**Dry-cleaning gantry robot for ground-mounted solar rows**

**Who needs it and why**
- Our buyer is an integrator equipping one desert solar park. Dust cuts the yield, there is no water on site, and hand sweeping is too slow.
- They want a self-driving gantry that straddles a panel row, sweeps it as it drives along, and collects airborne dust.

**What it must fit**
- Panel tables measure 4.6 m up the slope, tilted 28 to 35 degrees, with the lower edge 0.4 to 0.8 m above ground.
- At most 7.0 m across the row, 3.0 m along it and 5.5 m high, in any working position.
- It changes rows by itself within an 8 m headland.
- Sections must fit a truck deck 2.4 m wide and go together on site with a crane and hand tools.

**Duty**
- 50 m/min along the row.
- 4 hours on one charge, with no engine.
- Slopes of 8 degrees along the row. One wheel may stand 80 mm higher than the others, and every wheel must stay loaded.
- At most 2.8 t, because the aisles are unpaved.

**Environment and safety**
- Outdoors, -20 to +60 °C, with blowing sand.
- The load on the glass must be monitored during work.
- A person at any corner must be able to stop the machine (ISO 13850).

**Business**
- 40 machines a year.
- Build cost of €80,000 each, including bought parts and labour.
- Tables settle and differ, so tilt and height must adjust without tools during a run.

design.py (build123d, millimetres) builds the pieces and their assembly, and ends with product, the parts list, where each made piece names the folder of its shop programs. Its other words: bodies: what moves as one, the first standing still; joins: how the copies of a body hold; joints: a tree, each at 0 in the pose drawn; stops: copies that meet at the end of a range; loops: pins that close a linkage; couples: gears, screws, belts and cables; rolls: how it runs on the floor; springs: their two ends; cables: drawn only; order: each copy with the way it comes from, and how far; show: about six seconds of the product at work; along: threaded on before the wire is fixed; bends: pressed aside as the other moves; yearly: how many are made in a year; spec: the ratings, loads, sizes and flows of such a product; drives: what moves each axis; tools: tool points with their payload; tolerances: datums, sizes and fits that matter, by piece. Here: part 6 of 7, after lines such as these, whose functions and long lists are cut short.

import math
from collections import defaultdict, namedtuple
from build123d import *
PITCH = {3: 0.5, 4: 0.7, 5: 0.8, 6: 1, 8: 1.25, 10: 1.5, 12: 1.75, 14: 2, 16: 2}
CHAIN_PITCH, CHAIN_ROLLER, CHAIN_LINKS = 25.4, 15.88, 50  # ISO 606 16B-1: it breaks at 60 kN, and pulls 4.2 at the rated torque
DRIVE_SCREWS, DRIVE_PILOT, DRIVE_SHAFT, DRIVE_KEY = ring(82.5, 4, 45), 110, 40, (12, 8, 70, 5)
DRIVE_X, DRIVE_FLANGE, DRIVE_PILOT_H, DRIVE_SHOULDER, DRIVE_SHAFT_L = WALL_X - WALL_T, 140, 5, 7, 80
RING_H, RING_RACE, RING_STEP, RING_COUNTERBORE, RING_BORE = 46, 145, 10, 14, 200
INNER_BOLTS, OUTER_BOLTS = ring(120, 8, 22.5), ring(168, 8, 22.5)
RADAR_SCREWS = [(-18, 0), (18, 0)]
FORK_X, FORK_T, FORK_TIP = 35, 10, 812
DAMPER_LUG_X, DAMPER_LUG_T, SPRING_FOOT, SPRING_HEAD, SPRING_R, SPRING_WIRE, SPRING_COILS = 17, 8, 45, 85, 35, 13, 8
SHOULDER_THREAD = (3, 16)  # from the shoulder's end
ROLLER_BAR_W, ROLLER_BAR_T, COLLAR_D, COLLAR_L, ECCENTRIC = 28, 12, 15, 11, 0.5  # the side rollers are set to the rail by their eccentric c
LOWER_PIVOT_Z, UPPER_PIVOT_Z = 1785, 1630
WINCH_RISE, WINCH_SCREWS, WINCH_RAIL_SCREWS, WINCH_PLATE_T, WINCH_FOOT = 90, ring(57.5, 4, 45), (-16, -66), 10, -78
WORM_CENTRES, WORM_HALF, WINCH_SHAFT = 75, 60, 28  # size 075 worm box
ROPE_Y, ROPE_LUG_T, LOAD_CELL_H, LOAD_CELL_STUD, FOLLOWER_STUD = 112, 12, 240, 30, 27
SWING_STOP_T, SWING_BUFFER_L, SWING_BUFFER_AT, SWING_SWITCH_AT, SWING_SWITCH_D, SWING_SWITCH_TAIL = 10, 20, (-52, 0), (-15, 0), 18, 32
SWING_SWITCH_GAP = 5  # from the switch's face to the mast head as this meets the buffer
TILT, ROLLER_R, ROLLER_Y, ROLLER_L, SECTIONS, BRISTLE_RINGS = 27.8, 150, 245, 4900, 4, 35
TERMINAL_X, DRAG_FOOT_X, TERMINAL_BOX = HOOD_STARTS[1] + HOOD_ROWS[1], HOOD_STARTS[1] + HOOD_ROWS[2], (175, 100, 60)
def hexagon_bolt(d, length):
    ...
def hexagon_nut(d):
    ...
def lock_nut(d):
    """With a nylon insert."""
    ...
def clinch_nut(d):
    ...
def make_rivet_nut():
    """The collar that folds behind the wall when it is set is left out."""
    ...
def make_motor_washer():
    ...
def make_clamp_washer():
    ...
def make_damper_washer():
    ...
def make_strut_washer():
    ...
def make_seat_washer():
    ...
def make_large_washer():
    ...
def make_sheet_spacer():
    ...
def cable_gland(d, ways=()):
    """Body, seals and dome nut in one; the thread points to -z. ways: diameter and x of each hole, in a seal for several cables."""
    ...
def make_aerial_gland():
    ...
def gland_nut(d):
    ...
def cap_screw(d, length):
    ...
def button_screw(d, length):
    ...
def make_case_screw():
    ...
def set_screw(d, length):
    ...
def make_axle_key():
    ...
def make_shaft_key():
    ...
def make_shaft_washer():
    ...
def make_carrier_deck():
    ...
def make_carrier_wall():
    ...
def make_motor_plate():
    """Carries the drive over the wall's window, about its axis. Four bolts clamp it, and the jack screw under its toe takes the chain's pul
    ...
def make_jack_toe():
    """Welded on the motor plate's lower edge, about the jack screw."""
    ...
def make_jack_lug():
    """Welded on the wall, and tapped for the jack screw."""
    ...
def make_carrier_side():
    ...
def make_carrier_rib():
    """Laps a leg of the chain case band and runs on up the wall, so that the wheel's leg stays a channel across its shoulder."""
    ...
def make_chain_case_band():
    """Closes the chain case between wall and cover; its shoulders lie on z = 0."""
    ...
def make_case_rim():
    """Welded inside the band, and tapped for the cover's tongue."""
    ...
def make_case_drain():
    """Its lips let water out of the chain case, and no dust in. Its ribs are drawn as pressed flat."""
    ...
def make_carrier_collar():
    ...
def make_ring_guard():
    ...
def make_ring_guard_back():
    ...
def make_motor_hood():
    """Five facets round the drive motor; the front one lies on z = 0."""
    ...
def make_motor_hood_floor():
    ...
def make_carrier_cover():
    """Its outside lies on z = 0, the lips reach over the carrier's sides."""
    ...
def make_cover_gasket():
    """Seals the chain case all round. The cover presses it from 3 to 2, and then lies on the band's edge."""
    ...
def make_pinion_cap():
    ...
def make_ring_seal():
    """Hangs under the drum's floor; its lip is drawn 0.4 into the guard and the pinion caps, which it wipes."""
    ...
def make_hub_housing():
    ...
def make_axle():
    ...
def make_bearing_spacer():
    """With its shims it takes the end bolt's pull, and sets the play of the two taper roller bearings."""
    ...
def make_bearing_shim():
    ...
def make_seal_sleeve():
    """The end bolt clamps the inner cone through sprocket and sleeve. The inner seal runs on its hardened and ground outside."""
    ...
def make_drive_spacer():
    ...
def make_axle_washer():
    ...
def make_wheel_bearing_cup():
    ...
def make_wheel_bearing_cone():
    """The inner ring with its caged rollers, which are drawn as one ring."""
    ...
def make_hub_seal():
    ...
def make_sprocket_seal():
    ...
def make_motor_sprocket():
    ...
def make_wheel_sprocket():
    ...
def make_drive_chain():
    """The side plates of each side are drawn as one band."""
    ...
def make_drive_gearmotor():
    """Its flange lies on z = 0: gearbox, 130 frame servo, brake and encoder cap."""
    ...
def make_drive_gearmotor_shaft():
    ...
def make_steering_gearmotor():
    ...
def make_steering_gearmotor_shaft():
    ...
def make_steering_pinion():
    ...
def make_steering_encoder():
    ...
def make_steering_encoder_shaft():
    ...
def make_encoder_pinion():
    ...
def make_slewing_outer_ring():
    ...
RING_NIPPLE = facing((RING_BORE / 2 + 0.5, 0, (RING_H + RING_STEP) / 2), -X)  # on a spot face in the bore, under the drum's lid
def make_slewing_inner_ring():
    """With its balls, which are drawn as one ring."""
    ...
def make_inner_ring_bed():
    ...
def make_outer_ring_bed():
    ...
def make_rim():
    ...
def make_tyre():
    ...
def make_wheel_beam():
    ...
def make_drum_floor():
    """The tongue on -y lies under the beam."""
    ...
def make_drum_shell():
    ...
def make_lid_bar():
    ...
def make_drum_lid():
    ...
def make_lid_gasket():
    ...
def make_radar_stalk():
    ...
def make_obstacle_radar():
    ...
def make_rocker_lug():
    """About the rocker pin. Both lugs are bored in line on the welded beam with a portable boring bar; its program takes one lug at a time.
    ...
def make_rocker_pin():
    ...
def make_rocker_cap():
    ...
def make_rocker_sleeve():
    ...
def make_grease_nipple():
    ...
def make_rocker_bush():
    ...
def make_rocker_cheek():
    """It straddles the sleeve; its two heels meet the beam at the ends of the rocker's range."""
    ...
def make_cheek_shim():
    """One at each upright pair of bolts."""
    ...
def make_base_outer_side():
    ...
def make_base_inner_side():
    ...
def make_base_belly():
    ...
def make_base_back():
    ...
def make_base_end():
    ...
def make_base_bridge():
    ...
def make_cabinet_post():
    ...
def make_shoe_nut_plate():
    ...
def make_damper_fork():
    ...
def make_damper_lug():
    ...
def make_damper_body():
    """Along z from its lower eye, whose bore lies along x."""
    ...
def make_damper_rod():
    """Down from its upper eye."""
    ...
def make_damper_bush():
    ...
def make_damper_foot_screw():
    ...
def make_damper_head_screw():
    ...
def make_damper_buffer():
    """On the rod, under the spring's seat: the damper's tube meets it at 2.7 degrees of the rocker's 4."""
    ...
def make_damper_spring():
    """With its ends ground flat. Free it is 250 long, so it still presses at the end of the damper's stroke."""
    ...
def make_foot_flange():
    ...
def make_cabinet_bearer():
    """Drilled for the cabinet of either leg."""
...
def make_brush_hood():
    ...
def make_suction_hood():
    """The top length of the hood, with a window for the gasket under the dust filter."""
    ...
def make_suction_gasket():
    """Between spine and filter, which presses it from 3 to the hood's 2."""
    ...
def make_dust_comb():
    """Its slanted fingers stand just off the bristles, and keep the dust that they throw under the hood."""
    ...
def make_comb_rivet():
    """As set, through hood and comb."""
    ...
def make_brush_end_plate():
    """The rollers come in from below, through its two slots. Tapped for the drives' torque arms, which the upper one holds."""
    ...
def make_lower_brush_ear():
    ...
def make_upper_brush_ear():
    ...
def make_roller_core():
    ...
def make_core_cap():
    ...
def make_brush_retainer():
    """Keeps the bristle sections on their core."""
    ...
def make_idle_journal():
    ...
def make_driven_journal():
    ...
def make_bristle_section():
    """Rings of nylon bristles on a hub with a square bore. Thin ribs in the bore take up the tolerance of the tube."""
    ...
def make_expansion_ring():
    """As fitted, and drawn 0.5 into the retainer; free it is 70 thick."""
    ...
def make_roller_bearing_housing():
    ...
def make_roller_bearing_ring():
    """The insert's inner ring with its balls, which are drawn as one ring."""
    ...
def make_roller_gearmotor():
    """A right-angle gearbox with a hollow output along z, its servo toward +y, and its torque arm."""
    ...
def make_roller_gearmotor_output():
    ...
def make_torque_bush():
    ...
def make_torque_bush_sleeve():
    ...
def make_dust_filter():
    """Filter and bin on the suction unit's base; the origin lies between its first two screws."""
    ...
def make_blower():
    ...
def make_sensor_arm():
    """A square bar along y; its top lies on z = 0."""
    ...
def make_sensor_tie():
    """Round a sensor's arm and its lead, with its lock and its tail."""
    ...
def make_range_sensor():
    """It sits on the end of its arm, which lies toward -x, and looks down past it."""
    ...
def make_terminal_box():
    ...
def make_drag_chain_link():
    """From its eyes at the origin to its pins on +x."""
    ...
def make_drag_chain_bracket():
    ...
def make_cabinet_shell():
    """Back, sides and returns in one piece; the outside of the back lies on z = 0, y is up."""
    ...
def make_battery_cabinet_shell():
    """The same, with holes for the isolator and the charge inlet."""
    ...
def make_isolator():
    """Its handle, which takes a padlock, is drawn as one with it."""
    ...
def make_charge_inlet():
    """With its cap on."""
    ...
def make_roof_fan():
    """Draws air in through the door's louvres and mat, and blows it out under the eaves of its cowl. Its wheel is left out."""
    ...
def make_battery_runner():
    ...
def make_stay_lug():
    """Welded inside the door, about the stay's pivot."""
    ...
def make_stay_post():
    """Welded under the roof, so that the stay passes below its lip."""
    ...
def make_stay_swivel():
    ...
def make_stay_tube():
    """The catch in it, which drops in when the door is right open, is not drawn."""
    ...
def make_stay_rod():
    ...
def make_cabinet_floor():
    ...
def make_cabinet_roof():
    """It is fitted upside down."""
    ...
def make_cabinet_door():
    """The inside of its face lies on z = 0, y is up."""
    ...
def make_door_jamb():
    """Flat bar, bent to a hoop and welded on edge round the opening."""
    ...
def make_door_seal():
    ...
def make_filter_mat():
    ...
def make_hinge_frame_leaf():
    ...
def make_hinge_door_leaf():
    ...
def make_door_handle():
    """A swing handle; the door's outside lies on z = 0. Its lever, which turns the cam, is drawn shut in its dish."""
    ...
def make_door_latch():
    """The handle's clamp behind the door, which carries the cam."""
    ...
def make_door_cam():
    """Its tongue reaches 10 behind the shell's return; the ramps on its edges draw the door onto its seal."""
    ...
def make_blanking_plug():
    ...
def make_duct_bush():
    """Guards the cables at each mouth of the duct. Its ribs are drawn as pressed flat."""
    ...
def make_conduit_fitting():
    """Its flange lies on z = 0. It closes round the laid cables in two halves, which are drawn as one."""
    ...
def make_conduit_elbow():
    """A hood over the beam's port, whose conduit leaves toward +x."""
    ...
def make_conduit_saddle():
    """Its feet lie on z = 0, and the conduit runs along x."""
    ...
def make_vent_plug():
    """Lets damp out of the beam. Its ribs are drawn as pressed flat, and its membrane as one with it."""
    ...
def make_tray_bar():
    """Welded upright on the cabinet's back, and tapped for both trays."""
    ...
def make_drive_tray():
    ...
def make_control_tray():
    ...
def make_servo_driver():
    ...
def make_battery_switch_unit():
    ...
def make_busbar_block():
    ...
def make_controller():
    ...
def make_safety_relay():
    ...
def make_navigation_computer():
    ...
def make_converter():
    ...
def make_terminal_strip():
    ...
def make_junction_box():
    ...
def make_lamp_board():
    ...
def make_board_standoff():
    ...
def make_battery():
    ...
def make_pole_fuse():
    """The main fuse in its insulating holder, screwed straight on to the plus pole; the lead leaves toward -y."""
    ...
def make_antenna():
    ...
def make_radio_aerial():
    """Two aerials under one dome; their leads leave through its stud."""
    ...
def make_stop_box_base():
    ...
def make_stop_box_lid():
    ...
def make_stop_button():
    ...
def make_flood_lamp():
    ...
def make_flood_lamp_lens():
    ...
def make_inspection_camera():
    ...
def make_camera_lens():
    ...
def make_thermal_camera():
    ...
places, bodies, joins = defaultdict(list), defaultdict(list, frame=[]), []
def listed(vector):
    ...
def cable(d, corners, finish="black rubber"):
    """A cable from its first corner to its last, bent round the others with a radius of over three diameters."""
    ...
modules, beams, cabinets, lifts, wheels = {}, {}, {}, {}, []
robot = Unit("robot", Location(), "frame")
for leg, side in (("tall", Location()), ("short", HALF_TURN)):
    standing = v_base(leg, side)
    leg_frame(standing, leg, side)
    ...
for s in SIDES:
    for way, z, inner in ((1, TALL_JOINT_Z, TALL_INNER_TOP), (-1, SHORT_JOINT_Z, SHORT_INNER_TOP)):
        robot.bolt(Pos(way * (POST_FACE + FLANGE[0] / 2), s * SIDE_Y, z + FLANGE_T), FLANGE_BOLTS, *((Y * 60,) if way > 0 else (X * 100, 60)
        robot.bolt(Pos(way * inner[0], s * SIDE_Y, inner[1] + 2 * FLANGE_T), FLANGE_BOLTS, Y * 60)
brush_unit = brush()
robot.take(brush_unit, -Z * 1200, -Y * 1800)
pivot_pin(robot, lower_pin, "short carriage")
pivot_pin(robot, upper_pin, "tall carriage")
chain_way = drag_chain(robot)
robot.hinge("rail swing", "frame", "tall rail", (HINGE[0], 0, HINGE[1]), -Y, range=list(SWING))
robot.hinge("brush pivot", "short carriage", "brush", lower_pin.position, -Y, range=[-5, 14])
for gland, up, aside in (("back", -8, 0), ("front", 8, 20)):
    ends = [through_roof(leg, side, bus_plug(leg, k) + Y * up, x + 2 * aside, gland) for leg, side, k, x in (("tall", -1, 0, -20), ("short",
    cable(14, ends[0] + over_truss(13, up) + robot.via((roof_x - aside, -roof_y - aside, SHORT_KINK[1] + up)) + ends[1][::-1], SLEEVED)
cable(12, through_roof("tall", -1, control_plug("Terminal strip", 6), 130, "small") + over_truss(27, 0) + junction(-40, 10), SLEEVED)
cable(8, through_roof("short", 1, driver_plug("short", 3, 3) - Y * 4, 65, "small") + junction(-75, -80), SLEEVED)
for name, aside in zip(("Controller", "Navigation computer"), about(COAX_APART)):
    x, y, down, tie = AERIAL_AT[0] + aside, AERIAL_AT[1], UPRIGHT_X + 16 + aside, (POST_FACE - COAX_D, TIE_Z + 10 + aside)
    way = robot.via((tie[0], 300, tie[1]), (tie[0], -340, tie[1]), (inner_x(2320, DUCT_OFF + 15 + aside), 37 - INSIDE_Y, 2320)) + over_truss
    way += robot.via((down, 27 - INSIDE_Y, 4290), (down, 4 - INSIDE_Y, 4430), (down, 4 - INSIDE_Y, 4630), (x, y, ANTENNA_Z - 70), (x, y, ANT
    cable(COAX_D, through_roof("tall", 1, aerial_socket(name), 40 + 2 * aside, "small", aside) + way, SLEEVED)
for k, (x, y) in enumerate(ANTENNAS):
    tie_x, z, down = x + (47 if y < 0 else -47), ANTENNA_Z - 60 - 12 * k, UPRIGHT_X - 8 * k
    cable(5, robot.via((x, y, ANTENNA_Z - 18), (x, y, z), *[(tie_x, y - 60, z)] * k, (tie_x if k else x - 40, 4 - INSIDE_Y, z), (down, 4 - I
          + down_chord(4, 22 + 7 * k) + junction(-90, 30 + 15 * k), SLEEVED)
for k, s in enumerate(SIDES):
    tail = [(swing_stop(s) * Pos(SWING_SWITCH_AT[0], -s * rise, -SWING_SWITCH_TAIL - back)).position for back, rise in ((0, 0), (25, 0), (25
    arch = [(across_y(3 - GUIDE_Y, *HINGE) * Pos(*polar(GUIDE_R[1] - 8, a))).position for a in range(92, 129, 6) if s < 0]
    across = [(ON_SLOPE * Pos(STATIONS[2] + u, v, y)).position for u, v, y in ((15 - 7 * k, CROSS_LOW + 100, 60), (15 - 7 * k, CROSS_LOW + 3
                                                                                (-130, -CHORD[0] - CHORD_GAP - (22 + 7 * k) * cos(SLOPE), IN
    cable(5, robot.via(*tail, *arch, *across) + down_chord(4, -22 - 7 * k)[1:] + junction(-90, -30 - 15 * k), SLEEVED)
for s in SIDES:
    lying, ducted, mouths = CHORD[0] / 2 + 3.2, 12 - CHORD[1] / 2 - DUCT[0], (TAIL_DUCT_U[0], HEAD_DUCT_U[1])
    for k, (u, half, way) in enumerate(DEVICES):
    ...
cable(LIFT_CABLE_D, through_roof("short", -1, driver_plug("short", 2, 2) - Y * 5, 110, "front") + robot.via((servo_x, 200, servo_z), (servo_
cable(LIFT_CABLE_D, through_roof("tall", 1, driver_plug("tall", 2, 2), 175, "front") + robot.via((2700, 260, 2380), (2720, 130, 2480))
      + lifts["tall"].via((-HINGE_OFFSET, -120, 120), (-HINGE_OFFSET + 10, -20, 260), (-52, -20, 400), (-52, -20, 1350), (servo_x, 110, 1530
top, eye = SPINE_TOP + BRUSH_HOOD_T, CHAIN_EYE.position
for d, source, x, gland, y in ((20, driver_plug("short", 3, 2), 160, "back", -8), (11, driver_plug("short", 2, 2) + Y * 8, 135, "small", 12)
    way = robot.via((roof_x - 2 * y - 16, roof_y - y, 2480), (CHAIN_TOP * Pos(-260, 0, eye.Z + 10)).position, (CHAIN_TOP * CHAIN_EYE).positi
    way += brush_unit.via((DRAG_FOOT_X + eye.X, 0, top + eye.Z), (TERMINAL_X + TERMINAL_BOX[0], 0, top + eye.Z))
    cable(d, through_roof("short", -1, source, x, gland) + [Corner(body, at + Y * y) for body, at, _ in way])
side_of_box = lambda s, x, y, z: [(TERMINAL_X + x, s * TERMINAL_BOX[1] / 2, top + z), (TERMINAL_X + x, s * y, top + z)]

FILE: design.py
cable(4, brush_unit.via(*side_of_box(1, 80, 300, 12), (TERMINAL_X + 500, 300, top + 28), (ROLLER_L - 300, 300, top + 45), (ROLLER_L - 100, ROPE_Y, top + 45), (ROLLER_L + 70, ROPE_Y, top + 45))
      + lifts["tall"].via((120, -ROPE_Y, UPPER_PIVOT_Z + 30), (32, -ROPE_Y, UPPER_PIVOT_Z + 35), body="tall carriage"))


if __name__ == "__main__":
    wheel_beam_piece = make_wheel_beam()
    rocker_lug = make_rocker_lug()
    drum_floor = make_drum_floor()
    drum_shell = make_drum_shell()
    lid_bar = make_lid_bar()
    damper_lug = make_damper_lug()
    ring_seal = make_ring_seal()
    outer_ring_bed = make_outer_ring_bed()
    carrier_deck = make_carrier_deck()
    carrier_wall = make_carrier_wall()
    carrier_side = make_carrier_side()
    chain_case_band = make_chain_case_band()
    carrier_rib = make_carrier_rib()
    case_rim = make_case_rim()
    jack_lug = make_jack_lug()
    carrier_collar = make_carrier_collar()
    ring_guard = make_ring_guard()
    ring_guard_back = make_ring_guard_back()
    hub_housing = make_hub_housing()
    wheel_bearing_cup = make_wheel_bearing_cup()
    wheel_bearing_cone = make_wheel_bearing_cone()
    hub_seal = make_hub_seal()
    axle = make_axle()
    bearing_spacer = make_bearing_spacer()
    bearing_shim = make_bearing_shim()
    axle_key = make_axle_key()
    sprocket_seal = make_sprocket_seal()
    seal_sleeve = make_seal_sleeve()
    wheel_sprocket = make_wheel_sprocket()
    axle_washer = make_axle_washer()
    motor_plate = make_motor_plate()
    jack_toe = make_jack_toe()
    clamp_washer = make_clamp_washer()
    drive_gearmotor = make_drive_gearmotor()
    drive_gearmotor_shaft = make_drive_gearmotor_shaft()
    motor_washer = make_motor_washer()
    drive_spacer = make_drive_spacer()
    motor_sprocket = make_motor_sprocket()
    drive_chain = make_drive_chain()
    steering_gearmotor = make_steering_gearmotor()
    steering_gearmotor_shaft = make_steering_gearmotor_shaft()
    steering_pinion = make_steering_pinion()
    shaft_washer = make_shaft_washer()
    steering_encoder = make_steering_encoder()
    steering_encoder_shaft = make_steering_encoder_shaft()
    encoder_pinion = make_encoder_pinion()
    inner_ring_bed = make_inner_ring_bed()

    slewing_inner_ring = make_slewing_inner_ring()
    slewing_outer_ring = make_slewing_outer_ring()
    grease_nipple = make_grease_nipple()
    carrier_cover = make_carrier_cover()
    cover_gasket = make_cover_gasket()
    sheet_spacer = make_sheet_spacer()
    case_screw = make_case_screw()
    case_drain = make_case_drain()
    motor_hood = make_motor_hood()
    motor_hood_floor = make_motor_hood_floor()
    rim = make_rim()
    tyre = make_tyre()
    pinion_cap = make_pinion_cap()
    drum_lid = make_drum_lid()
    radar_stalk = make_radar_stalk()
    lid_gasket = make_lid_gasket()
    obstacle_radar = make_obstacle_radar()
    conduit_elbow = make_conduit_elbow()
    conduit_saddle = make_conduit_saddle()
    vent_plug = make_vent_plug()
    rocker_sleeve = make_rocker_sleeve()
    rocker_cheek = make_rocker_cheek()
    rocker_bush = make_rocker_bush()
    rocker_pin = make_rocker_pin()
    rocker_cap = make_rocker_cap()
    base_inner_side = make_base_inner_side()
    shoe_nut_plate = make_shoe_nut_plate()
    base_belly = make_base_belly()
    base_back = make_base_back()
    base_bridge = make_base_bridge()
    base_outer_side = make_base_outer_side()
    cabinet_post = make_cabinet_post()
    base_end = make_base_end()
    damper_fork = make_damper_fork()
    foot_flange = make_foot_flange()
    cabinet_bearer = make_cabinet_bearer()
    bearer_sleeve = make_bearer_sleeve()
    cheek_shim = make_cheek_shim()
    damper_body = make_damper_body()
    damper_rod = make_damper_rod()
    damper_spring = make_damper_spring()
    damper_buffer = make_damper_buffer()
    damper_bush = make_damper_bush()
    damper_foot_screw = make_damper_foot_screw()
    damper_washer = make_damper_washer()
    damper_head_screw = make_damper_head_screw()
    leg_tie = make_leg_tie()
    tall_post = make_tall_post()
    splayed_post = make_splayed_post()
    joint_flange = make_joint_flange()
    lower_rung = make_lower_rung()
    upper_rung = make_upper_rung()
    tall_inner_post = make_tall_inner_post()
    shoe_sole = make_shoe_sole()
    shoe_upright = make_shoe_upright()
    shield_frame = make_shield_frame()
    cable_duct = make_cable_duct()
    centre_post = make_centre_post()
    hinge_base = make_hinge_base()
    hinge_lug = make_hinge_lug()
    duct_bush = make_duct_bush()
    winch_shield = make_winch_shield()
    stop_box_base = make_stop_box_base()
    stop_box_lid = make_stop_box_lid()
    stop_button = make_stop_button()
    tall_rail = make_tall_rail()
    carriage = make_carriage()
    carriage_lug = make_carriage_lug()
    rope_lug = make_rope_lug()
    side_roller_bar = make_side_roller_bar()
    track_roller = make_track_roller()
    roller_nut = make_roller_nut()
    side_roller = make_side_roller()
    load_cell = make_load_cell()
    rail_stop = make_rail_stop()
    rail_buffer = make_rail_buffer()
    rail_shoe = make_rail_shoe()
    rail_ear = make_rail_ear()
    pivot_bush = make_pivot_bush()
    tall_winch_plate = make_tall_winch_plate()
    mast_head = make_mast_head()
    worm_box = make_worm_box()
    worm_box_output = make_worm_box_output()
    lift_servo = make_lift_servo()
    winch_shaft = make_winch_shaft()
    shaft_key = make_shaft_key()
    rope_drum = make_rope_drum()
    wound_rope = make_wound_rope()
    pivot_pin_piece = make_pivot_pin()
    circlip = make_circlip()
    cabinet_shell = make_cabinet_shell()
    cabinet_floor = make_cabinet_floor()
    cabinet_roof = make_cabinet_roof()
    door_jamb = make_door_jamb()
    tray_bar = make_tray_bar()
    stay_post = make_stay_post()
    drive_tray = make_drive_tray()
    busbar_block = make_busbar_block()
    servo_driver = make_servo_driver()
    control_tray = make_control_tray()
    board_standoff = make_board_standoff()
    lamp_board = make_lamp_board()
    controller = make_controller()
    safety_relay = make_safety_relay()
    navigation_computer = make_navigation_computer()
    converter = make_converter()
    terminal_strip = make_terminal_strip()
    conduit_fitting = make_conduit_fitting()
    roof_fan = make_roof_fan()
    blanking_plug = make_blanking_plug()
    aerial_gland = make_aerial_gland()
    large_washer = make_large_washer()
    cabinet_door = make_cabinet_door()
    stay_lug = make_stay_lug()
    door_seal = make_door_seal()
    filter_mat = make_filter_mat()
    door_handle = make_door_handle()
    door_latch = make_door_latch()
    door_cam = make_door_cam()
    stay_tube = make_stay_tube()
    stay_rod = make_stay_rod()
    stay_swivel = make_stay_swivel()
    hinge_frame_leaf = make_hinge_frame_leaf()
    hinge_door_leaf = make_hinge_door_leaf()
    lower_chord = make_lower_chord()
    lower_chord_head = make_lower_chord_head()
    truss_upright = make_truss_upright()
    strut_cap = make_strut_cap()
    lower_chord_tail = make_lower_chord_tail()
    truss_strut = make_truss_strut()
    cross_tube = make_cross_tube()
    low_cross_tube = make_low_cross_tube()
    cross_tube_sleeve = make_cross_tube_sleeve()
    long_diagonal = make_long_diagonal()
    short_diagonal = make_short_diagonal()
    chain_hanger = make_chain_hanger()
    top_tie = make_top_tie()
    tall_stub = make_tall_stub()
    upper_chord_head = make_upper_chord_head()
    upper_chord = make_upper_chord()
    chord_seat = make_chord_seat()
    corner_pad = make_corner_pad()
    corner_gusset = make_corner_gusset()
    head_duct = make_head_duct()
    strut_pad = make_strut_pad()
    arch_guide = make_arch_guide()
    guide_spacer = make_guide_spacer()
    guide_foot = make_guide_foot()
    swing_stop_piece = make_swing_stop()
    antenna_plate = make_antenna_plate()
    aerial_plate = make_aerial_plate()
    swing_buffer = make_swing_buffer()
    swing_switch = make_swing_switch()
    antenna = make_antenna()
    radio_aerial = make_radio_aerial()
    seat_washer = make_seat_washer()
    short_stub = make_short_stub()
    upper_chord_tail = make_upper_chord_tail()
    tail_duct = make_tail_duct()
    box_hanger = make_box_hanger()
    junction_box = make_junction_box()
    strut_shim = make_strut_shim()
    strut_washer = make_strut_washer()
    seat_shim = make_seat_shim()
    rivet_nut = make_rivet_nut()
    flood_lamp = make_flood_lamp()
    flood_lamp_lens = make_flood_lamp_lens()
    inspection_camera = make_inspection_camera()
    camera_lens = make_camera_lens()
    thermal_camera = make_thermal_camera()
    lead_tie = make_lead_tie()
    trunk_tie = make_trunk_tie()
    lashing_strap = make_lashing_strap()
    cross_strap = make_cross_strap()
    lower_rail_gusset = make_lower_rail_gusset()
    lower_rail_mount = make_lower_rail_mount()
    short_post = make_short_post()
    short_inner_post = make_short_inner_post()
    upper_rail_gusset = make_upper_rail_gusset()
    upper_rail_mount = make_upper_rail_mount()
    short_rail = make_short_rail()
    short_winch_plate = make_short_winch_plate()
    rail_shim = make_rail_shim()
    battery_cabinet_shell = make_battery_cabinet_shell()
    battery_runner = make_battery_runner()
    battery_switch_unit = make_battery_switch_unit()
    isolator = make_isolator()
    charge_inlet = make_charge_inlet()
    battery = make_battery()
    pole_fuse = make_pole_fuse()
    brush_spine = make_brush_spine()
    brush_end_plate = make_brush_end_plate()
    lower_brush_ear = make_lower_brush_ear()
    upper_brush_ear = make_upper_brush_ear()
    suction_nozzle = make_suction_nozzle()
    nozzle_rib = make_nozzle_rib()
    brush_hood = make_brush_hood()
    dust_comb = make_dust_comb()
    comb_rivet = make_comb_rivet()
    suction_hood = make_suction_hood()
    sensor_arm = make_sensor_arm()
    range_sensor = make_range_sensor()
    sensor_tie = make_sensor_tie()
    suction_gasket = make_suction_gasket()
    dust_filter = make_dust_filter()
    blower = make_blower()
    terminal_box = make_terminal_box()
    sand_valve_flange = make_sand_valve_flange()
    sand_valve = make_sand_valve()
    roller_core = make_roller_core()
    core_cap = make_core_cap()
    idle_journal = make_idle_journal()
    driven_journal = make_driven_journal()
    bristle_section = make_bristle_section()
    expansion_ring = make_expansion_ring()
    brush_retainer = make_brush_retainer()
    roller_bearing_housing = make_roller_bearing_housing()
    roller_bearing_ring = make_roller_bearing_ring()
    roller_gearmotor = make_roller_gearmotor()
    roller_gearmotor_output = make_roller_gearmotor_output()
    torque_bush = make_torque_bush()
    torque_bush_sleeve = make_torque_bush_sleeve()
    drag_chain_bracket = make_drag_chain_bracket()
    drag_chain_link = make_drag_chain_link()
    cap_screw_m10x25 = cap_screw(10, 25)
    thread_lock_bolt_m12x30 = hexagon_bolt(12, 30)
    nut_m10 = hexagon_nut(10)
    bolt_m10x40 = hexagon_bolt(10, 40)
    cap_screw_m10x30 = cap_screw(10, 30)
    thread_lock_screw_m8x20 = button_screw(8, 20)
    cap_screw_m6x30 = cap_screw(6, 30)
    cap_screw_m5x20 = cap_screw(5, 20)
    set_screw_m5x10 = set_screw(5, 10)
    cap_screw_m12x45 = cap_screw(12, 45)
    button_screw_m6x12 = button_screw(6, 12)
    clinch_nut_m6 = clinch_nut(6)
    button_screw_m6x20 = button_screw(6, 20)
    thread_lock_bolt_m14x25 = hexagon_bolt(14, 25)
    cap_screw_m12x35 = cap_screw(12, 35)
    cap_screw_m4x12 = cap_screw(4, 12)
    cable_gland_m12 = cable_gland(12)
    gland_nut_m12 = gland_nut(12)
    cap_screw_m4x16 = cap_screw(4, 16)
    button_screw_m6x8 = button_screw(6, 8)
    button_screw_m6x16 = button_screw(6, 16)
    thread_lock_bolt_m12x20 = hexagon_bolt(12, 20)
    lock_nut_m10 = lock_nut(10)
    thread_lock_bolt_m12x35 = hexagon_bolt(12, 35)
    nut_m12 = hexagon_nut(12)
    lock_nut_m12 = lock_nut(12)
    cap_screw_m8x25 = cap_screw(8, 25)
    clinch_nut_m4 = clinch_nut(4)
    cap_screw_m5x8 = cap_screw(5, 8)
    cap_screw_m3x6 = cap_screw(3, 6)
    cable_gland_m32 = cable_gland(32)
    gland_nut_m32 = gland_nut(32)
    cable_gland_m20 = cable_gland(20)
    gland_nut_m20 = gland_nut(20)
    thread_lock_bolt_m8x55 = hexagon_bolt(8, 55)
    nut_m8 = hexagon_nut(8)
    cap_screw_m8x40 = cap_screw(8, 40)
    cap_screw_m4x8 = cap_screw(4, 8)
    bolt_m12x16 = hexagon_bolt(12, 16)
    thread_lock_bolt_m10x25 = hexagon_bolt(10, 25)
    bolt_m8x80 = hexagon_bolt(8, 80)
    lock_nut_m8 = lock_nut(8)
    cap_screw_m6x25 = cap_screw(6, 25)
    cap_screw_m8x30 = cap_screw(8, 30)
    thread_lock_bolt_m8x80 = hexagon_bolt(8, 80)
    thread_lock_screw_m6x12 = button_screw(6, 12)
    set_screw_m6x8 = set_screw(6, 8)
    set_screw_m6x6 = set_screw(6, 6)
    thread_lock_bolt_m14x40 = hexagon_bolt(14, 40)
    nut_m14 = hexagon_nut(14)
    assembly = Compound(children=[
        *[at * wheel_beam_piece for at in places["Wheel beam"]],  # Wheel beam
        *[at * rocker_lug for at in places["Rocker lug"]],  # Rocker lug
        *[at * drum_floor for at in places["Drum floor"]],  # Drum floor
        *[at * drum_shell for at in places["Drum shell"]],  # Drum shell
        *[at * lid_bar for at in places["Lid bar"]],  # Lid bar
        *[at * damper_lug for at in places["Damper lug"]],  # Damper lug
        *[at * ring_seal for at in places["Ring seal"]],  # Ring seal
        *[at * outer_ring_bed for at in places["Outer ring bed"]],  # Outer ring bed
        *[at * carrier_deck for at in places["Carrier deck"]],  # Carrier deck
        *[at * carrier_wall for at in places["Carrier wall"]],  # Carrier wall
        *[at * carrier_side for at in places["Carrier side"]],  # Carrier side
        *[at * chain_case_band for at in places["Chain case band"]],  # Chain case band
        *[at * carrier_rib for at in places["Carrier rib"]],  # Carrier rib
        *[at * case_rim for at in places["Case rim"]],  # Case rim
        *[at * jack_lug for at in places["Jack lug"]],  # Jack lug
        *[at * carrier_collar for at in places["Carrier collar"]],  # Carrier collar
        *[at * ring_guard for at in places["Ring guard"]],  # Ring guard
        *[at * ring_guard_back for at in places["Ring guard back"]],  # Ring guard back
        *[at * hub_housing for at in places["Hub housing"]],  # Hub housing
        *[at * wheel_bearing_cup for at in places["Wheel bearing cup"]],  # Wheel bearing cup
        *[at * wheel_bearing_cone for at in places["Wheel bearing cone"]],  # Wheel bearing cone
        *[at * hub_seal for at in places["Hub seal"]],  # Hub seal
        *[at * axle for at in places["Axle"]],  # Axle
        *[at * bearing_spacer for at in places["Bearing spacer"]],  # Bearing spacer
        *[at * bearing_shim for at in places["Bearing shim"]],  # Bearing shim
        *[at * axle_key for at in places["Axle key"]],  # Axle key
        *[at * sprocket_seal for at in places["Sprocket seal"]],  # Sprocket seal
        *[at * seal_sleeve for at in places["Seal sleeve"]],  # Seal sleeve
        *[at * wheel_sprocket for at in places["Wheel sprocket"]],  # Wheel sprocket
        *[at * axle_washer for at in places["Axle washer"]],  # Axle washer
        *[at * motor_plate for at in places["Motor plate"]],  # Motor plate
        *[at * jack_toe for at in places["Jack toe"]],  # Jack toe
        *[at * clamp_washer for at in places["Clamp washer"]],  # Clamp washer
        *[at * drive_gearmotor for at in places["Drive gearmotor"]],  # Drive gearmotor
        *[at * drive_gearmotor_shaft for at in places["Drive gearmotor shaft"]],  # Drive gearmotor shaft
        *[at * motor_washer for at in places["Motor washer"]],  # Motor washer
        *[at * drive_spacer for at in places["Drive spacer"]],  # Drive spacer
        *[at * motor_sprocket for at in places["Motor sprocket"]],  # Motor sprocket
        *[at * drive_chain for at in places["Drive chain"]],  # Drive chain
        *[at * steering_gearmotor for at in places["Steering gearmotor"]],  # Steering gearmotor
        *[at * steering_gearmotor_shaft for at in places["Steering gearmotor shaft"]],  # Steering gearmotor shaft
        *[at * steering_pinion for at in places["Steering pinion"]],  # Steering pinion
        *[at * shaft_washer for at in places["Shaft washer"]],  # Shaft washer
        *[at * steering_encoder for at in places["Steering encoder"]],  # Steering encoder
        *[at * steering_encoder_shaft for at in places["Steering encoder shaft"]],  # Steering encoder shaft
        *[at * encoder_pinion for at in places["Encoder pinion"]],  # Encoder pinion
        *[at * inner_ring_bed for at in places["Inner ring bed"]],  # Inner ring bed
        *[at * slewing_inner_ring for at in places["Slewing inner ring"]],  # Slewing inner ring
        *[at * slewing_outer_ring for at in places["Slewing outer ring"]],  # Slewing outer ring
        *[at * grease_nipple for at in places["Grease nipple"]],  # Grease nipple
        *[at * carrier_cover for at in places["Carrier cover"]],  # Carrier cover
        *[at * cover_gasket for at in places["Cover gasket"]],  # Cover gasket
        *[at * sheet_spacer for at in places["Sheet spacer"]],  # Sheet spacer
        *[at * case_screw for at in places["Case screw"]],  # Case screw
        *[at * case_drain for at in places["Case drain"]],  # Case drain
        *[at * motor_hood for at in places["Motor hood"]],  # Motor hood
        *[at * motor_hood_floor for at in places["Motor hood floor"]],  # Motor hood floor
        *[at * rim for at in places["Rim"]],  # Rim
        *[at * tyre for at in places["Tyre"]],  # Tyre
        *[at * pinion_cap for at in places["Pinion cap"]],  # Pinion cap
        *[at * drum_lid for at in places["Drum lid"]],  # Drum lid
        *[at * radar_stalk for at in places["Radar stalk"]],  # Radar stalk
        *[at * lid_gasket for at in places["Lid gasket"]],  # Lid gasket
        *[at * obstacle_radar for at in places["Obstacle radar"]],  # Obstacle radar
        *[at * conduit_elbow for at in places["Conduit elbow"]],  # Conduit elbow
        *[at * conduit_saddle for at in places["Conduit saddle"]],  # Conduit saddle
        *[at * vent_plug for at in places["Vent plug"]],  # Vent plug
        *[at * rocker_sleeve for at in places["Rocker sleeve"]],  # Rocker sleeve
        *[at * rocker_cheek for at in places["Rocker cheek"]],  # Rocker cheek
        *[at * rocker_bush for at in places["Rocker bush"]],  # Rocker bush
        *[at * rocker_pin for at in places["Rocker pin"]],  # Rocker pin
        *[at * rocker_cap for at in places["Rocker cap"]],  # Rocker cap
        *[at * base_inner_side for at in places["Base inner side"]],  # Base inner side
        *[at * shoe_nut_plate for at in places["Shoe nut plate"]],  # Shoe nut plate
        *[at * base_belly for at in places["Base belly"]],  # Base belly
        *[at * base_back for at in places["Base back"]],  # Base back
        *[at * base_bridge for at in places["Base bridge"]],  # Base bridge
        *[at * base_outer_side for at in places["Base outer side"]],  # Base outer side
        *[at * cabinet_post for at in places["Cabinet post"]],  # Cabinet post
        *[at * base_end for at in places["Base end"]],  # Base end
        *[at * damper_fork for at in places["Damper fork"]],  # Damper fork
        *[at * foot_flange for at in places["Foot flange"]],  # Foot flange
        *[at * cabinet_bearer for at in places["Cabinet bearer"]],  # Cabinet bearer
        *[at * bearer_sleeve for at in places["Bearer sleeve"]],  # Bearer sleeve
        *[at * cheek_shim for at in places["Cheek shim"]],  # Cheek shim
        *[at * damper_body for at in places["Damper body"]],  # Damper body
        *[at * damper_rod for at in places["Damper rod"]],  # Damper rod
        *[at * damper_spring for at in places["Damper spring"]],  # Damper spring
        *[at * damper_buffer for at in places["Damper buffer"]],  # Damper buffer
        *[at * damper_bush for at in places["Damper bush"]],  # Damper bush
        *[at * damper_foot_screw for at in places["Damper foot screw"]],  # Damper foot screw
        *[at * damper_washer for at in places["Damper washer"]],  # Damper washer
        *[at * damper_head_screw for at in places["Damper head screw"]],  # Damper head screw
        *[at * leg_tie for at in places["Leg tie"]],  # Leg tie
        *[at * tall_post for at in places["Tall post"]],  # Tall post
        *[at * splayed_post for at in places["Splayed post"]],  # Splayed post
        *[at * joint_flange for at in places["Joint flange"]],  # Joint flange
        *[at * lower_rung for at in places["Lower rung"]],  # Lower rung
        *[at * upper_rung for at in places["Upper rung"]],  # Upper rung
        *[at * tall_inner_post for at in places["Tall inner post"]],  # Tall inner post
        *[at * shoe_sole for at in places["Shoe sole"]],  # Shoe sole
        *[at * shoe_upright for at in places["Shoe upright"]],  # Shoe upright
        *[at * shield_frame for at in places["Shield frame"]],  # Shield frame
        *[at * cable_duct for at in places["Cable duct"]],  # Cable duct
        *[at * centre_post for at in places["Centre post"]],  # Centre post
        *[at * hinge_base for at in places["Hinge base"]],  # Hinge base
        *[at * hinge_lug for at in places["Hinge lug"]],  # Hinge lug
        *[at * duct_bush for at in places["Duct bush"]],  # Duct bush
        *[at * winch_shield for at in places["Winch shield"]],  # Winch shield
        *[at * stop_box_base for at in places["Stop box base"]],  # Stop box base
        *[at * stop_box_lid for at in places["Stop box lid"]],  # Stop box lid
        *[at * stop_button for at in places["Stop button"]],  # Stop button
        *[at * tall_rail for at in places["Tall rail"]],  # Tall rail
        *[at * carriage for at in places["Carriage"]],  # Carriage
        *[at * carriage_lug for at in places["Carriage lug"]],  # Carriage lug
        *[at * rope_lug for at in places["Rope lug"]],  # Rope lug
        *[at * side_roller_bar for at in places["Side roller bar"]],  # Side roller bar
        *[at * track_roller for at in places["Track roller"]],  # Track roller
        *[at * roller_nut for at in places["Roller nut"]],  # Roller nut
        *[at * side_roller for at in places["Side roller"]],  # Side roller
        *[at * load_cell for at in places["Load cell"]],  # Load cell
        *[at * rail_stop for at in places["Rail stop"]],  # Rail stop
        *[at * rail_buffer for at in places["Rail buffer"]],  # Rail buffer
        *[at * rail_shoe for at in places["Rail shoe"]],  # Rail shoe
        *[at * rail_ear for at in places["Rail ear"]],  # Rail ear
        *[at * pivot_bush for at in places["Pivot bush"]],  # Pivot bush
        *[at * tall_winch_plate for at in places["Tall winch plate"]],  # Tall winch plate
        *[at * mast_head for at in places["Mast head"]],  # Mast head
        *[at * worm_box for at in places["Worm box"]],  # Worm box
        *[at * worm_box_output for at in places["Worm box output"]],  # Worm box output
        *[at * lift_servo for at in places["Lift servo"]],  # Lift servo
        *[at * winch_shaft for at in places["Winch shaft"]],  # Winch shaft
        *[at * shaft_key for at in places["Shaft key"]],  # Shaft key
        *[at * rope_drum for at in places["Rope drum"]],  # Rope drum
        *[at * wound_rope for at in places["Wound rope"]],  # Wound rope
        *[at * pivot_pin_piece for at in places["Pivot pin"]],  # Pivot pin
        *[at * circlip for at in places["Circlip"]],  # Circlip
        *[at * cabinet_shell for at in places["Cabinet shell"]],  # Cabinet shell
        *[at * cabinet_floor for at in places["Cabinet floor"]],  # Cabinet floor
        *[at * cabinet_roof for at in places["Cabinet roof"]],  # Cabinet roof
        *[at * door_jamb for at in places["Door jamb"]],  # Door jamb
        *[at * tray_bar for at in places["Tray bar"]],  # Tray bar
        *[at * stay_post for at in places["Stay post"]],  # Stay post
        *[at * drive_tray for at in places["Drive tray"]],  # Drive tray
        *[at * busbar_block for at in places["Busbar block"]],  # Busbar block
        *[at * servo_driver for at in places["Servo driver"]],  # Servo driver
        *[at * control_tray for at in places["Control tray"]],  # Control tray
        *[at * board_standoff for at in places["Board standoff"]],  # Board standoff
        *[at * lamp_board for at in places["Lamp board"]],  # Lamp board
        *[at * controller for at in places["Controller"]],  # Controller
        *[at * safety_relay for at in places["Safety relay"]],  # Safety relay
        *[at * navigation_computer for at in places["Navigation computer"]],  # Navigation computer
        *[at * converter for at in places["Converter"]],  # Converter
        *[at * terminal_strip for at in places["Terminal strip"]],  # Terminal strip
        *[at * conduit_fitting for at in places["Conduit fitting"]],  # Conduit fitting
        *[at * roof_fan for at in places["Roof fan"]],  # Roof fan
        *[at * blanking_plug for at in places["Blanking plug"]],  # Blanking plug
        *[at * aerial_gland for at in places["Aerial gland"]],  # Aerial gland
        *[at * large_washer for at in places["Large washer"]],  # Large washer
        *[at * cabinet_door for at in places["Cabinet door"]],  # Cabinet door
        *[at * stay_lug for at in places["Stay lug"]],  # Stay lug
        *[at * door_seal for at in places["Door seal"]],  # Door seal
        *[at * filter_mat for at in places["Filter mat"]],  # Filter mat
        *[at * door_handle for at in places["Door handle"]],  # Door handle
        *[at * door_latch for at in places["Door latch"]],  # Door latch
        *[at * door_cam for at in places["Door cam"]],  # Door cam
        *[at * stay_tube for at in places["Stay tube"]],  # Stay tube
        *[at * stay_rod for at in places["Stay rod"]],  # Stay rod
        *[at * stay_swivel for at in places["Stay swivel"]],  # Stay swivel
        *[at * hinge_frame_leaf for at in places["Hinge frame leaf"]],  # Hinge frame leaf
        *[at * hinge_door_leaf for at in places["Hinge door leaf"]],  # Hinge door leaf
        *[at * lower_chord for at in places["Lower chord"]],  # Lower chord
        *[at * lower_chord_head for at in places["Lower chord head"]],  # Lower chord head
        *[at * truss_upright for at in places["Truss upright"]],  # Truss upright
        *[at * strut_cap for at in places["Strut cap"]],  # Strut cap
        *[at * lower_chord_tail for at in places["Lower chord tail"]],  # Lower chord tail
        *[at * truss_strut for at in places["Truss strut"]],  # Truss strut
        *[at * cross_tube for at in places["Cross tube"]],  # Cross tube
        *[at * low_cross_tube for at in places["Low cross tube"]],  # Low cross tube
        *[at * cross_tube_sleeve for at in places["Cross tube sleeve"]],  # Cross tube sleeve
        *[at * long_diagonal for at in places["Long diagonal"]],  # Long diagonal
        *[at * short_diagonal for at in places["Short diagonal"]],  # Short diagonal
        *[at * chain_hanger for at in places["Chain hanger"]],  # Chain hanger
        *[at * top_tie for at in places["Top tie"]],  # Top tie
        *[at * tall_stub for at in places["Tall stub"]],  # Tall stub
        *[at * upper_chord_head for at in places["Upper chord head"]],  # Upper chord head
        *[at * upper_chord for at in places["Upper chord"]],  # Upper chord
        *[at * chord_seat for at in places["Chord seat"]],  # Chord seat
        *[at * corner_pad for at in places["Corner pad"]],  # Corner pad
        *[at * corner_gusset for at in places["Corner gusset"]],  # Corner gusset
        *[at * head_duct for at in places["Head duct"]],  # Head duct
        *[at * strut_pad for at in places["Strut pad"]],  # Strut pad
        *[at * arch_guide for at in places["Arch guide"]],  # Arch guide
        *[at * guide_spacer for at in places["Guide spacer"]],  # Guide spacer
        *[at * guide_foot for at in places["Guide foot"]],  # Guide foot
        *[at * swing_stop_piece for at in places["Swing stop"]],  # Swing stop
        *[at * antenna_plate for at in places["Antenna plate"]],  # Antenna plate
        *[at * aerial_plate for at in places["Aerial plate"]],  # Aerial plate
        *[at * swing_buffer for at in places["Swing buffer"]],  # Swing buffer
        *[at * swing_switch for at in places["Swing switch"]],  # Swing switch
        *[at * antenna for at in places["Antenna"]],  # Antenna
        *[at * radio_aerial for at in places["Radio aerial"]],  # Radio aerial
        *[at * seat_washer for at in places["Seat washer"]],  # Seat washer
        *[at * short_stub for at in places["Short stub"]],  # Short stub
        *[at * upper_chord_tail for at in places["Upper chord tail"]],  # Upper chord tail
        *[at * tail_duct for at in places["Tail duct"]],  # Tail duct
        *[at * box_hanger for at in places["Box hanger"]],  # Box hanger
        *[at * junction_box for at in places["Junction box"]],  # Junction box
        *[at * strut_shim for at in places["Strut shim"]],  # Strut shim
        *[at * strut_washer for at in places["Strut washer"]],  # Strut washer
        *[at * seat_shim for at in places["Seat shim"]],  # Seat shim
        *[at * rivet_nut for at in places["Rivet nut"]],  # Rivet nut
        *[at * flood_lamp for at in places["Flood lamp"]],  # Flood lamp
        *[at * flood_lamp_lens for at in places["Flood lamp lens"]],  # Flood lamp lens
        *[at * inspection_camera for at in places["Inspection camera"]],  # Inspection camera
        *[at * camera_lens for at in places["Camera lens"]],  # Camera lens
        *[at * thermal_camera for at in places["Thermal camera"]],  # Thermal camera
        *[at * lead_tie for at in places["Lead tie"]],  # Lead tie
        *[at * trunk_tie for at in places["Trunk tie"]],  # Trunk tie
        *[at * lashing_strap for at in places["Lashing strap"]],  # Lashing strap
        *[at * cross_strap for at in places["Cross strap"]],  # Cross strap
        *[at * lower_rail_gusset for at in places["Lower rail gusset"]],  # Lower rail gusset
        *[at * lower_rail_mount for at in places["Lower rail mount"]],  # Lower rail mount
        *[at * short_post for at in places["Short post"]],  # Short post
        *[at * short_inner_post for at in places["Short inner post"]],  # Short inner post
        *[at * upper_rail_gusset for at in places["Upper rail gusset"]],  # Upper rail gusset
        *[at * upper_rail_mount for at in places["Upper rail mount"]],  # Upper rail mount
        *[at * short_rail for at in places["Short rail"]],  # Short rail
        *[at * short_winch_plate for at in places["Short winch plate"]],  # Short winch plate
        *[at * rail_shim for at in places["Rail shim"]],  # Rail shim
        *[at * battery_cabinet_shell for at in places["Battery cabinet shell"]],  # Battery cabinet shell
        *[at * battery_runner for at in places["Battery runner"]],  # Battery runner
        *[at * battery_switch_unit for at in places["Battery switch unit"]],  # Battery switch unit
        *[at * isolator for at in places["Isolator"]],  # Isolator
        *[at * charge_inlet for at in places["Charge inlet"]],  # Charge inlet
        *[at * battery for at in places["Battery"]],  # Battery
        *[at * pole_fuse for at in places["Pole fuse"]],  # Pole fuse
        *[at * brush_spine for at in places["Brush spine"]],  # Brush spine

        *[at * brush_end_plate for at in places["Brush end plate"]],  # Brush end plate
        *[at * lower_brush_ear for at in places["Lower brush ear"]],  # Lower brush ear
        *[at * upper_brush_ear for at in places["Upper brush ear"]],  # Upper brush ear
        *[at * suction_nozzle for at in places["Suction nozzle"]],  # Suction nozzle
        *[at * nozzle_rib for at in places["Nozzle rib"]],  # Nozzle rib
        *[at * brush_hood for at in places["Brush hood"]],  # Brush hood
        *[at * dust_comb for at in places["Dust comb"]],  # Dust comb
        *[at * comb_rivet for at in places["Comb rivet"]],  # Comb rivet
        *[at * suction_hood for at in places["Suction hood"]],  # Suction hood
        *[at * sensor_arm for at in places["Sensor arm"]],  # Sensor arm
        *[at * range_sensor for at in places["Range sensor"]],  # Range sensor
        *[at * sensor_tie for at in places["Sensor tie"]],  # Sensor tie
        *[at * suction_gasket for at in places["Suction gasket"]],  # Suction gasket
        *[at * dust_filter for at in places["Dust filter"]],  # Dust filter
        *[at * blower for at in places["Blower"]],  # Blower
        *[at * terminal_box for at in places["Terminal box"]],  # Terminal box
        *[at * sand_valve_flange for at in places["Sand valve flange"]],  # Sand valve flange
        *[at * sand_valve for at in places["Sand valve"]],  # Sand valve
        *[at * roller_core for at in places["Roller core"]],  # Roller core
        *[at * core_cap for at in places["Core cap"]],  # Core cap
        *[at * idle_journal for at in places["Idle journal"]],  # Idle journal
        *[at * driven_journal for at in places["Driven journal"]],  # Driven journal
        *[at * bristle_section for at in places["Bristle section"]],  # Bristle section
        *[at * expansion_ring for at in places["Expansion ring"]],  # Expansion ring
        *[at * brush_retainer for at in places["Brush retainer"]],  # Brush retainer
        *[at * roller_bearing_housing for at in places["Roller bearing housing"]],  # Roller bearing housing
        *[at * roller_bearing_ring for at in places["Roller bearing ring"]],  # Roller bearing ring
        *[at * roller_gearmotor for at in places["Roller gearmotor"]],  # Roller gearmotor
        *[at * roller_gearmotor_output for at in places["Roller gearmotor output"]],  # Roller gearmotor output
        *[at * torque_bush for at in places["Torque bush"]],  # Torque bush
        *[at * torque_bush_sleeve for at in places["Torque bush sleeve"]],  # Torque bush sleeve
        *[at * drag_chain_bracket for at in places["Drag chain bracket"]],  # Drag chain bracket
        *[at * drag_chain_link for at in places["Drag chain link"]],  # Drag chain link
        *[at * cap_screw_m10x25 for at in places["Cap screw M10x25"]],  # Cap screw M10x25
        *[at * thread_lock_bolt_m12x30 for at in places["Thread lock bolt M12x30"]],  # Thread lock bolt M12x30
        *[at * nut_m10 for at in places["Nut M10"]],  # Nut M10
        *[at * bolt_m10x40 for at in places["Bolt M10x40"]],  # Bolt M10x40
        *[at * cap_screw_m10x30 for at in places["Cap screw M10x30"]],  # Cap screw M10x30
        *[at * thread_lock_screw_m8x20 for at in places["Thread lock screw M8x20"]],  # Thread lock screw M8x20
        *[at * cap_screw_m6x30 for at in places["Cap screw M6x30"]],  # Cap screw M6x30
        *[at * cap_screw_m5x20 for at in places["Cap screw M5x20"]],  # Cap screw M5x20
        *[at * set_screw_m5x10 for at in places["Set screw M5x10"]],  # Set screw M5x10
        *[at * cap_screw_m12x45 for at in places["Cap screw M12x45"]],  # Cap screw M12x45
        *[at * button_screw_m6x12 for at in places["Button screw M6x12"]],  # Button screw M6x12
        *[at * clinch_nut_m6 for at in places["Clinch nut M6"]],  # Clinch nut M6
        *[at * button_screw_m6x20 for at in places["Button screw M6x20"]],  # Button screw M6x20
        *[at * thread_lock_bolt_m14x25 for at in places["Thread lock bolt M14x25"]],  # Thread lock bolt M14x25
        *[at * cap_screw_m12x35 for at in places["Cap screw M12x35"]],  # Cap screw M12x35
        *[at * cap_screw_m4x12 for at in places["Cap screw M4x12"]],  # Cap screw M4x12
        *[at * cable_gland_m12 for at in places["Cable gland M12"]],  # Cable gland M12
        *[at * gland_nut_m12 for at in places["Gland nut M12"]],  # Gland nut M12
        *[at * cap_screw_m4x16 for at in places["Cap screw M4x16"]],  # Cap screw M4x16
        *[at * button_screw_m6x8 for at in places["Button screw M6x8"]],  # Button screw M6x8
        *[at * button_screw_m6x16 for at in places["Button screw M6x16"]],  # Button screw M6x16
        *[at * thread_lock_bolt_m12x20 for at in places["Thread lock bolt M12x20"]],  # Thread lock bolt M12x20
        *[at * lock_nut_m10 for at in places["Lock nut M10"]],  # Lock nut M10
        *[at * thread_lock_bolt_m12x35 for at in places["Thread lock bolt M12x35"]],  # Thread lock bolt M12x35
        *[at * nut_m12 for at in places["Nut M12"]],  # Nut M12
        *[at * lock_nut_m12 for at in places["Lock nut M12"]],  # Lock nut M12
        *[at * cap_screw_m8x25 for at in places["Cap screw M8x25"]],  # Cap screw M8x25
        *[at * clinch_nut_m4 for at in places["Clinch nut M4"]],  # Clinch nut M4
        *[at * cap_screw_m5x8 for at in places["Cap screw M5x8"]],  # Cap screw M5x8
        *[at * cap_screw_m3x6 for at in places["Cap screw M3x6"]],  # Cap screw M3x6
        *[at * cable_gland_m32 for at in places["Cable gland M32"]],  # Cable gland M32
        *[at * gland_nut_m32 for at in places["Gland nut M32"]],  # Gland nut M32
        *[at * cable_gland_m20 for at in places["Cable gland M20"]],  # Cable gland M20
        *[at * gland_nut_m20 for at in places["Gland nut M20"]],  # Gland nut M20
        *[at * thread_lock_bolt_m8x55 for at in places["Thread lock bolt M8x55"]],  # Thread lock bolt M8x55
        *[at * nut_m8 for at in places["Nut M8"]],  # Nut M8
        *[at * cap_screw_m8x40 for at in places["Cap screw M8x40"]],  # Cap screw M8x40
        *[at * cap_screw_m4x8 for at in places["Cap screw M4x8"]],  # Cap screw M4x8
        *[at * bolt_m12x16 for at in places["Bolt M12x16"]],  # Bolt M12x16
        *[at * thread_lock_bolt_m10x25 for at in places["Thread lock bolt M10x25"]],  # Thread lock bolt M10x25
        *[at * bolt_m8x80 for at in places["Bolt M8x80"]],  # Bolt M8x80
        *[at * lock_nut_m8 for at in places["Lock nut M8"]],  # Lock nut M8
        *[at * cap_screw_m6x25 for at in places["Cap screw M6x25"]],  # Cap screw M6x25
        *[at * cap_screw_m8x30 for at in places["Cap screw M8x30"]],  # Cap screw M8x30
        *[at * thread_lock_bolt_m8x80 for at in places["Thread lock bolt M8x80"]],  # Thread lock bolt M8x80
        *[at * thread_lock_screw_m6x12 for at in places["Thread lock screw M6x12"]],  # Thread lock screw M6x12
        *[at * set_screw_m6x8 for at in places["Set screw M6x8"]],  # Set screw M6x8
        *[at * set_screw_m6x6 for at in places["Set screw M6x6"]],  # Set screw M6x6
        *[at * thread_lock_bolt_m14x40 for at in places["Thread lock bolt M14x40"]],  # Thread lock bolt M14x40
        *[at * nut_m14 for at in places["Nut M14"]],  # Nut M14
    ])


ORANGE, BLACK, GREY = "#f0581e paint", "#1c1e1d paint", "#b4b8b8 paint"
STEEL, STRONG_STEEL, SHEET, ALLOY, LIGHT_SHEET = "mild steel S235", "structural steel S355", "steel DC01", "aluminium 6061-T6", "aluminium 5052-H32"


def made(material, finish, names):
    return {name: {"folder": name.lower().replace(" ", "_"), "material": material, "finish": finish} for name in names.split(", ")}


def bought(unit, *parts, **more):
    """The parts of a unit as sold, each with its material, finish, grams and tapped holes."""
    return {name: {"bought": unit, "material": material, "finish": finish, "grams": grams, **({"threads": threads[0]} if threads else {}), **more} for name, material, finish, grams, *threads in parts}


def thread(d, points, z0, z1, male=False):
    return [{"male": male, "d": d, "pitch": PITCH[d], "from": [x, y, z0], "to": [x, y, z1]} for x, y in points]


def fine(d, z0, z1, male=False, pitch=1.5):
    return [{"male": male, "d": d, "pitch": pitch, "from": [0, 0, z0], "to": [0, 0, z1]}]


CENTRE = [(0, 0)]
# Thread lock bolts and screws come coated. Other screws in tapped metal get liquid thread lock at assembly, except beside plastics; it is not drawn
STANDARDS = {"Bolt": "ISO4017", "Nut": "ISO4032", "Lock nut": "ISO10511", "Clinch nut": "CLINCH", "Cap screw": "ISO4762", "Button screw": "ISO7380", "Set screw": "ISO4026", "Thread lock bolt": "ISO4017", "Thread lock screw": "ISO7380"}
pieces = {
    **made(STEEL, BLACK, "Carrier deck, Carrier side, Chain case band, Case rim, Carrier collar, Ring guard, Ring guard back, Motor hood, Motor hood floor, Carrier cover"),
    **made(STEEL, BLACK, "Drum floor, Drum shell, Lid bar, Drum lid, Radar stalk, Rocker lug, Rocker cap, Rocker sleeve, Rocker cheek, Damper lug"),
    **made(STEEL, BLACK, "Rail shoe, Rail ear, Carriage lug, Mast head, Roller core, Core cap, Brush retainer, Idle journal, Driven journal"),
    **made(STRONG_STEEL, BLACK, "Carrier wall, Carrier rib, Motor plate, Jack toe, Jack lug, Wheel beam, Carriage, Side roller bar, Rope lug, Short winch plate, Tall winch plate"),
    **made(STEEL, ORANGE, "Base outer side, Base inner side, Base belly, Base back, Base end, Base bridge, Cabinet post, Shoe nut plate, Damper fork, Foot flange, Cabinet bearer, Bearer sleeve, Shoe sole, Shoe upright"),
    **made(STEEL, ORANGE, "Splayed post, Tall post, Short post, Tall inner post, Short inner post, Lower rung, Upper rung, Leg tie, Centre post, Cable duct, Shield frame, Winch shield, Joint flange"),
    **made(STEEL, ORANGE, "Hinge base, Hinge lug, Lower rail mount, Upper rail mount, Lower rail gusset, Upper rail gusset"),
    **made(STEEL, ORANGE, "Lower chord, Lower chord head, Lower chord tail, Upper chord, Upper chord head, Upper chord tail, Tall stub, Short stub, Top tie, Chord seat, Corner pad, Tail duct, Head duct, Aerial plate"),
    **made(STEEL, ORANGE, "Cross tube, Low cross tube, Cross tube sleeve, Truss strut, Truss upright, Strut pad, Swing stop, Antenna plate, Long diagonal, Short diagonal, Arch guide, Guide spacer, Guide foot, Corner gusset, Box hanger, Chain hanger"),
    **made(STRONG_STEEL, ORANGE, "Strut cap"),
    **made(STEEL, "zinc steel", "Axle washer, Shaft washer, Rail stop, Rail shim, Cheek shim, Strut shim, Seat shim"),
    **made(STEEL, GREY, "Door jamb, Tray bar, Battery runner, Stay lug, Stay post"),
    **made("steel C45", BLACK, "Hub housing, Rope drum"),
    **made("steel C45", "blackened steel", "Bearing spacer, Drive spacer"),
    **made("steel C45", "zinc steel", "Winch shaft, Pivot pin"),
    **made("alloy steel 42CrMo4", "zinc steel", "Axle"),
    **made("alloy steel 42CrMo4", "blackened steel", "Rocker pin, Steering pinion, Seal sleeve"),
    **made("phosphor bronze", "bronze", "Rocker bush"),
    **made("acetal (POM)", "white plastic", "Encoder pinion"),
    **made("ASA", "#1c1e1d plastic", "Pinion cap"),
    **made("foam", "black rubber", "Cover gasket"),  # closed-cell EPDM
    **made(ALLOY, "aluminium", "Short rail, Tall rail, Brush spine, Brush end plate, Lower brush ear, Upper brush ear"),
    **made(ALLOY, BLACK, "Sensor arm"),
    **made(LIGHT_SHEET, "aluminium", "Suction nozzle, Nozzle rib, Brush hood, Suction hood, Dust comb, Drive tray, Control tray"),
    **made(SHEET, GREY, "Cabinet shell, Battery cabinet shell, Cabinet floor, Cabinet roof, Cabinet door"),
    **made("FR4", "green plastic", "Lamp board"),
    **bought("48 V 1.8 kW servo gearmotor, planetary 40:1 of size 140 with taper roller output for 14 kN, with encoder and 10 N m brake", ("Drive gearmotor", "aluminium", BLACK, 21000, thread(10, DRIVE_SCREWS, 0, -18)), ("Drive gearmotor shaft", "steel", "steel", 1400, thread(12, CENTRE, DRIVE_SHOULDER + DRIVE_SHAFT_L - 1, DRIVE_SHOULDER + DRIVE_SHAFT_L - 25))),
    **bought("48 V 400 W servo gearmotor, planetary 80:1 with square flange 90 and pilot 80, with encoder and 1.5 N m brake", ("Steering gearmotor", "aluminium", BLACK, 5200), ("Steering gearmotor shaft", "steel", "steel", 400, thread(8, CENTRE, 49, 25))),
    **bought("multi-turn absolute encoder 58 mm with square flange 63.5 and shaft 10 x 40, CANopen, 24 V", ("Steering encoder", "aluminium", "aluminium", 360), ("Steering encoder shaft", "stainless steel", "steel", 40)),
    **bought("four-point slewing ring bearing 408 x 200 x 56, sealed, 100 teeth of module 4", ("Slewing outer ring", "steel", "blackened steel", 17500, thread(12, OUTER_BOLTS, RING_H, RING_H - 30)),
             ("Slewing inner ring", "steel", "blackened steel", 12500, [{"male": False, "d": 6, "pitch": 1, "from": listed(RING_NIPPLE.position), "to": listed((RING_NIPPLE * Pos(0, 0, -10)).position)}])),
    **bought("steel-filled epoxy resin for bedding bearings, 130 MPa, for -40 to 120 C", ("Inner ring bed", "epoxy resin", "grey plastic", 75), ("Outer ring bed", "epoxy resin", "grey plastic", 105)),
    **bought("taper roller bearing 30210, 50 x 90 x 21.75", ("Wheel bearing cup", "bearing steel 100Cr6", "ground steel", 178), ("Wheel bearing cone", "bearing steel 100Cr6", "ground steel", 362)),
    **bought("shaft seal 60 x 90 x 7 with dust lip", ("Hub seal", "rubber NBR", "black rubber", 40)),
    **bought("shaft seal 70 x 90 x 7 with dust lip", ("Sprocket seal", "rubber NBR", "black rubber", 30)),
    **bought("shim rings DIN 988 50 x 62, in steps of 0.1", ("Bearing shim", "steel", "steel", 4)),
    **bought("self-adhesive wiper lip 10 x 3.5, as a ring of 444", ("Ring seal", "rubber NBR", "black rubber", 40)),
    **bought("self-adhesive foam strip 5 x 3", ("Lid gasket", "EPDM foam", "black rubber", 4)),
    **bought("straight cone-headed grease nipple M6, 16 long", ("Grease nipple", "zinc steel", "zinc steel", 3.1, thread(6, CENTRE, -5.5, 0, True))),
    **bought("ribbed push-in duckbill drain valve, for a hole of 12 mm", ("Case drain", "rubber NBR", "black rubber", 1.5)),
    **bought("sprocket 16B-1, 12 hardened teeth, hub 69 on one side, 40 long, bore 40 H7 with keyway", ("Motor sprocket", "steel C45", "blackened steel", 1200)),
    **bought("sprocket 16B-1, 24 hardened teeth, hub 110 on one side, 50 long, bore 45 H7 with two keyways", ("Wheel sprocket", "steel C45", "blackened steel", 5400)),
    **bought(f"roller chain 16B-1, simplex, sealed and greased for life, {CHAIN_LINKS} pitches", ("Drive chain", "steel", "grey steel", 3400)),
    **bought("parallel key DIN6885 A 14 x 9 x 56, steel C45", ("Axle key", "steel C45", "steel", 52)),
    **bought("parallel key DIN6885 A 8 x 7 x 50, steel C45", ("Shaft key", "steel C45", "steel", 21)),
    **bought("wheel 12 x 7, five holes on 140, with lugged pneumatic tyre 215/55-12", ("Rim", "steel", "#858a91 paint", 8500), ("Tyre", "rubber", "black rubber", 14000)),
    **bought("coil-over damper, 325 between eyes, 110 stroke, spring 120 N/mm, with bump rubber and bushed eyes of 12", ("Damper body", "steel", "#a8281c paint", 1300), ("Damper rod", "steel", "#a8281c paint", 700), ("Damper spring", "spring steel", "white paint", 1850),
             ("Damper buffer", "rubber", "black rubber", 30), ("Damper bush", "bronze with PTFE lining", "bronze", 5)),
    **{name: part for name, length, grams in (("Damper foot screw", 2 * (DAMPER_LUG_X + DAMPER_LUG_T), 68), ("Damper head screw", 2 * (FORK_X + FORK_T), 103)) for part in
       bought(f"shoulder screw ISO 7379 12 x {length}, M10, class 12.9, zinc-nickel plated", (name, "hardened steel", "zinc steel", grams, thread(10, CENTRE, *[-length - z for z in SHOULDER_THREAD], True))).values()},
    **bought("obstacle radar 77 GHz, 24 V 3 W, CAN", ("Obstacle radar", "PBT", "black plastic", 150, thread(4, RADAR_SCREWS, 0, 10))),
    **bought("worm gearbox size 075, 80:1, with 48 V 1 kW servo motor of 4 N m at 2500 rpm, multi-turn encoder and 5 N m brake", ("Worm box", "aluminium", "#1a4fb4 paint", 8000, thread(8, WINCH_SCREWS, WORM_HALF, WORM_HALF - 18) + thread(8, WINCH_SCREWS, -WORM_HALF, 18 - WORM_HALF)),
             ("Worm box output", "steel", "steel", 1000), ("Lift servo", "aluminium", BLACK, 4700)),
    **bought("wire rope 5 mm, 7 x 19, galvanised", ("Wound rope", "steel", "zinc steel", 260)),
    **bought("S-type load cell 5 kN, IP67, with rope thimble and M12 stud", ("Load cell", "steel", BLACK, 1500, thread(12, CENTRE, 0, -LOAD_CELL_STUD, True))),
    **bought("stud track roller 30 x 14, stud M12 x 1.5, sealed", ("Track roller", "bearing steel", "steel", 90, fine(12, -5, -FOLLOWER_STUD, True))),
    **bought("stud track roller 30 x 14 with eccentric collar 15 x 11, stud M12 x 1.5, sealed", ("Side roller", "bearing steel", "steel", 95, fine(12, -COLLAR_L, -FOLLOWER_STUD, True))),
    "Roller nut": {"bought": "ISO10511 M12x1.5"},
    **bought("polyurethane buffer 25 x 10 x 10", ("Rail buffer", "polyurethane", "black plastic", 3)),
    **bought("rubber buffer 30 x 20 with stud M8 x 10", ("Swing buffer", "rubber", "black rubber", 28, thread(8, CENTRE, 0, -SWING_STOP_T, True))),
    **bought("inductive safety switch M18 x 1 with lock nut, non-flush, range 8 mm, 24 V, two channels, IP67", ("Swing switch", "brass", "nickel", 60, fine(SWING_SWITCH_D, SWING_BUFFER_L - SWING_SWITCH_GAP, -SWING_STOP_T, True, 1))),
    **bought("flanged composite bush 25 x 28 x 11.5", ("Pivot bush", "steel with PTFE lining", "bronze", 14)),
    **bought("shaft circlip DIN 471 25 x 1.2, groove 23.9 x 1.3", ("Circlip", "spring steel", "blackened spring steel", 1.8)),
    **bought("nylon roller brush section 300 x 1210, square bore 102", ("Bristle section", "PA6", "#0c0c0d plastic", 4500)),
    **bought("soft foam ring 200 x 70, square bore 100", ("Expansion ring", "EPDM foam", "black rubber", 120)),
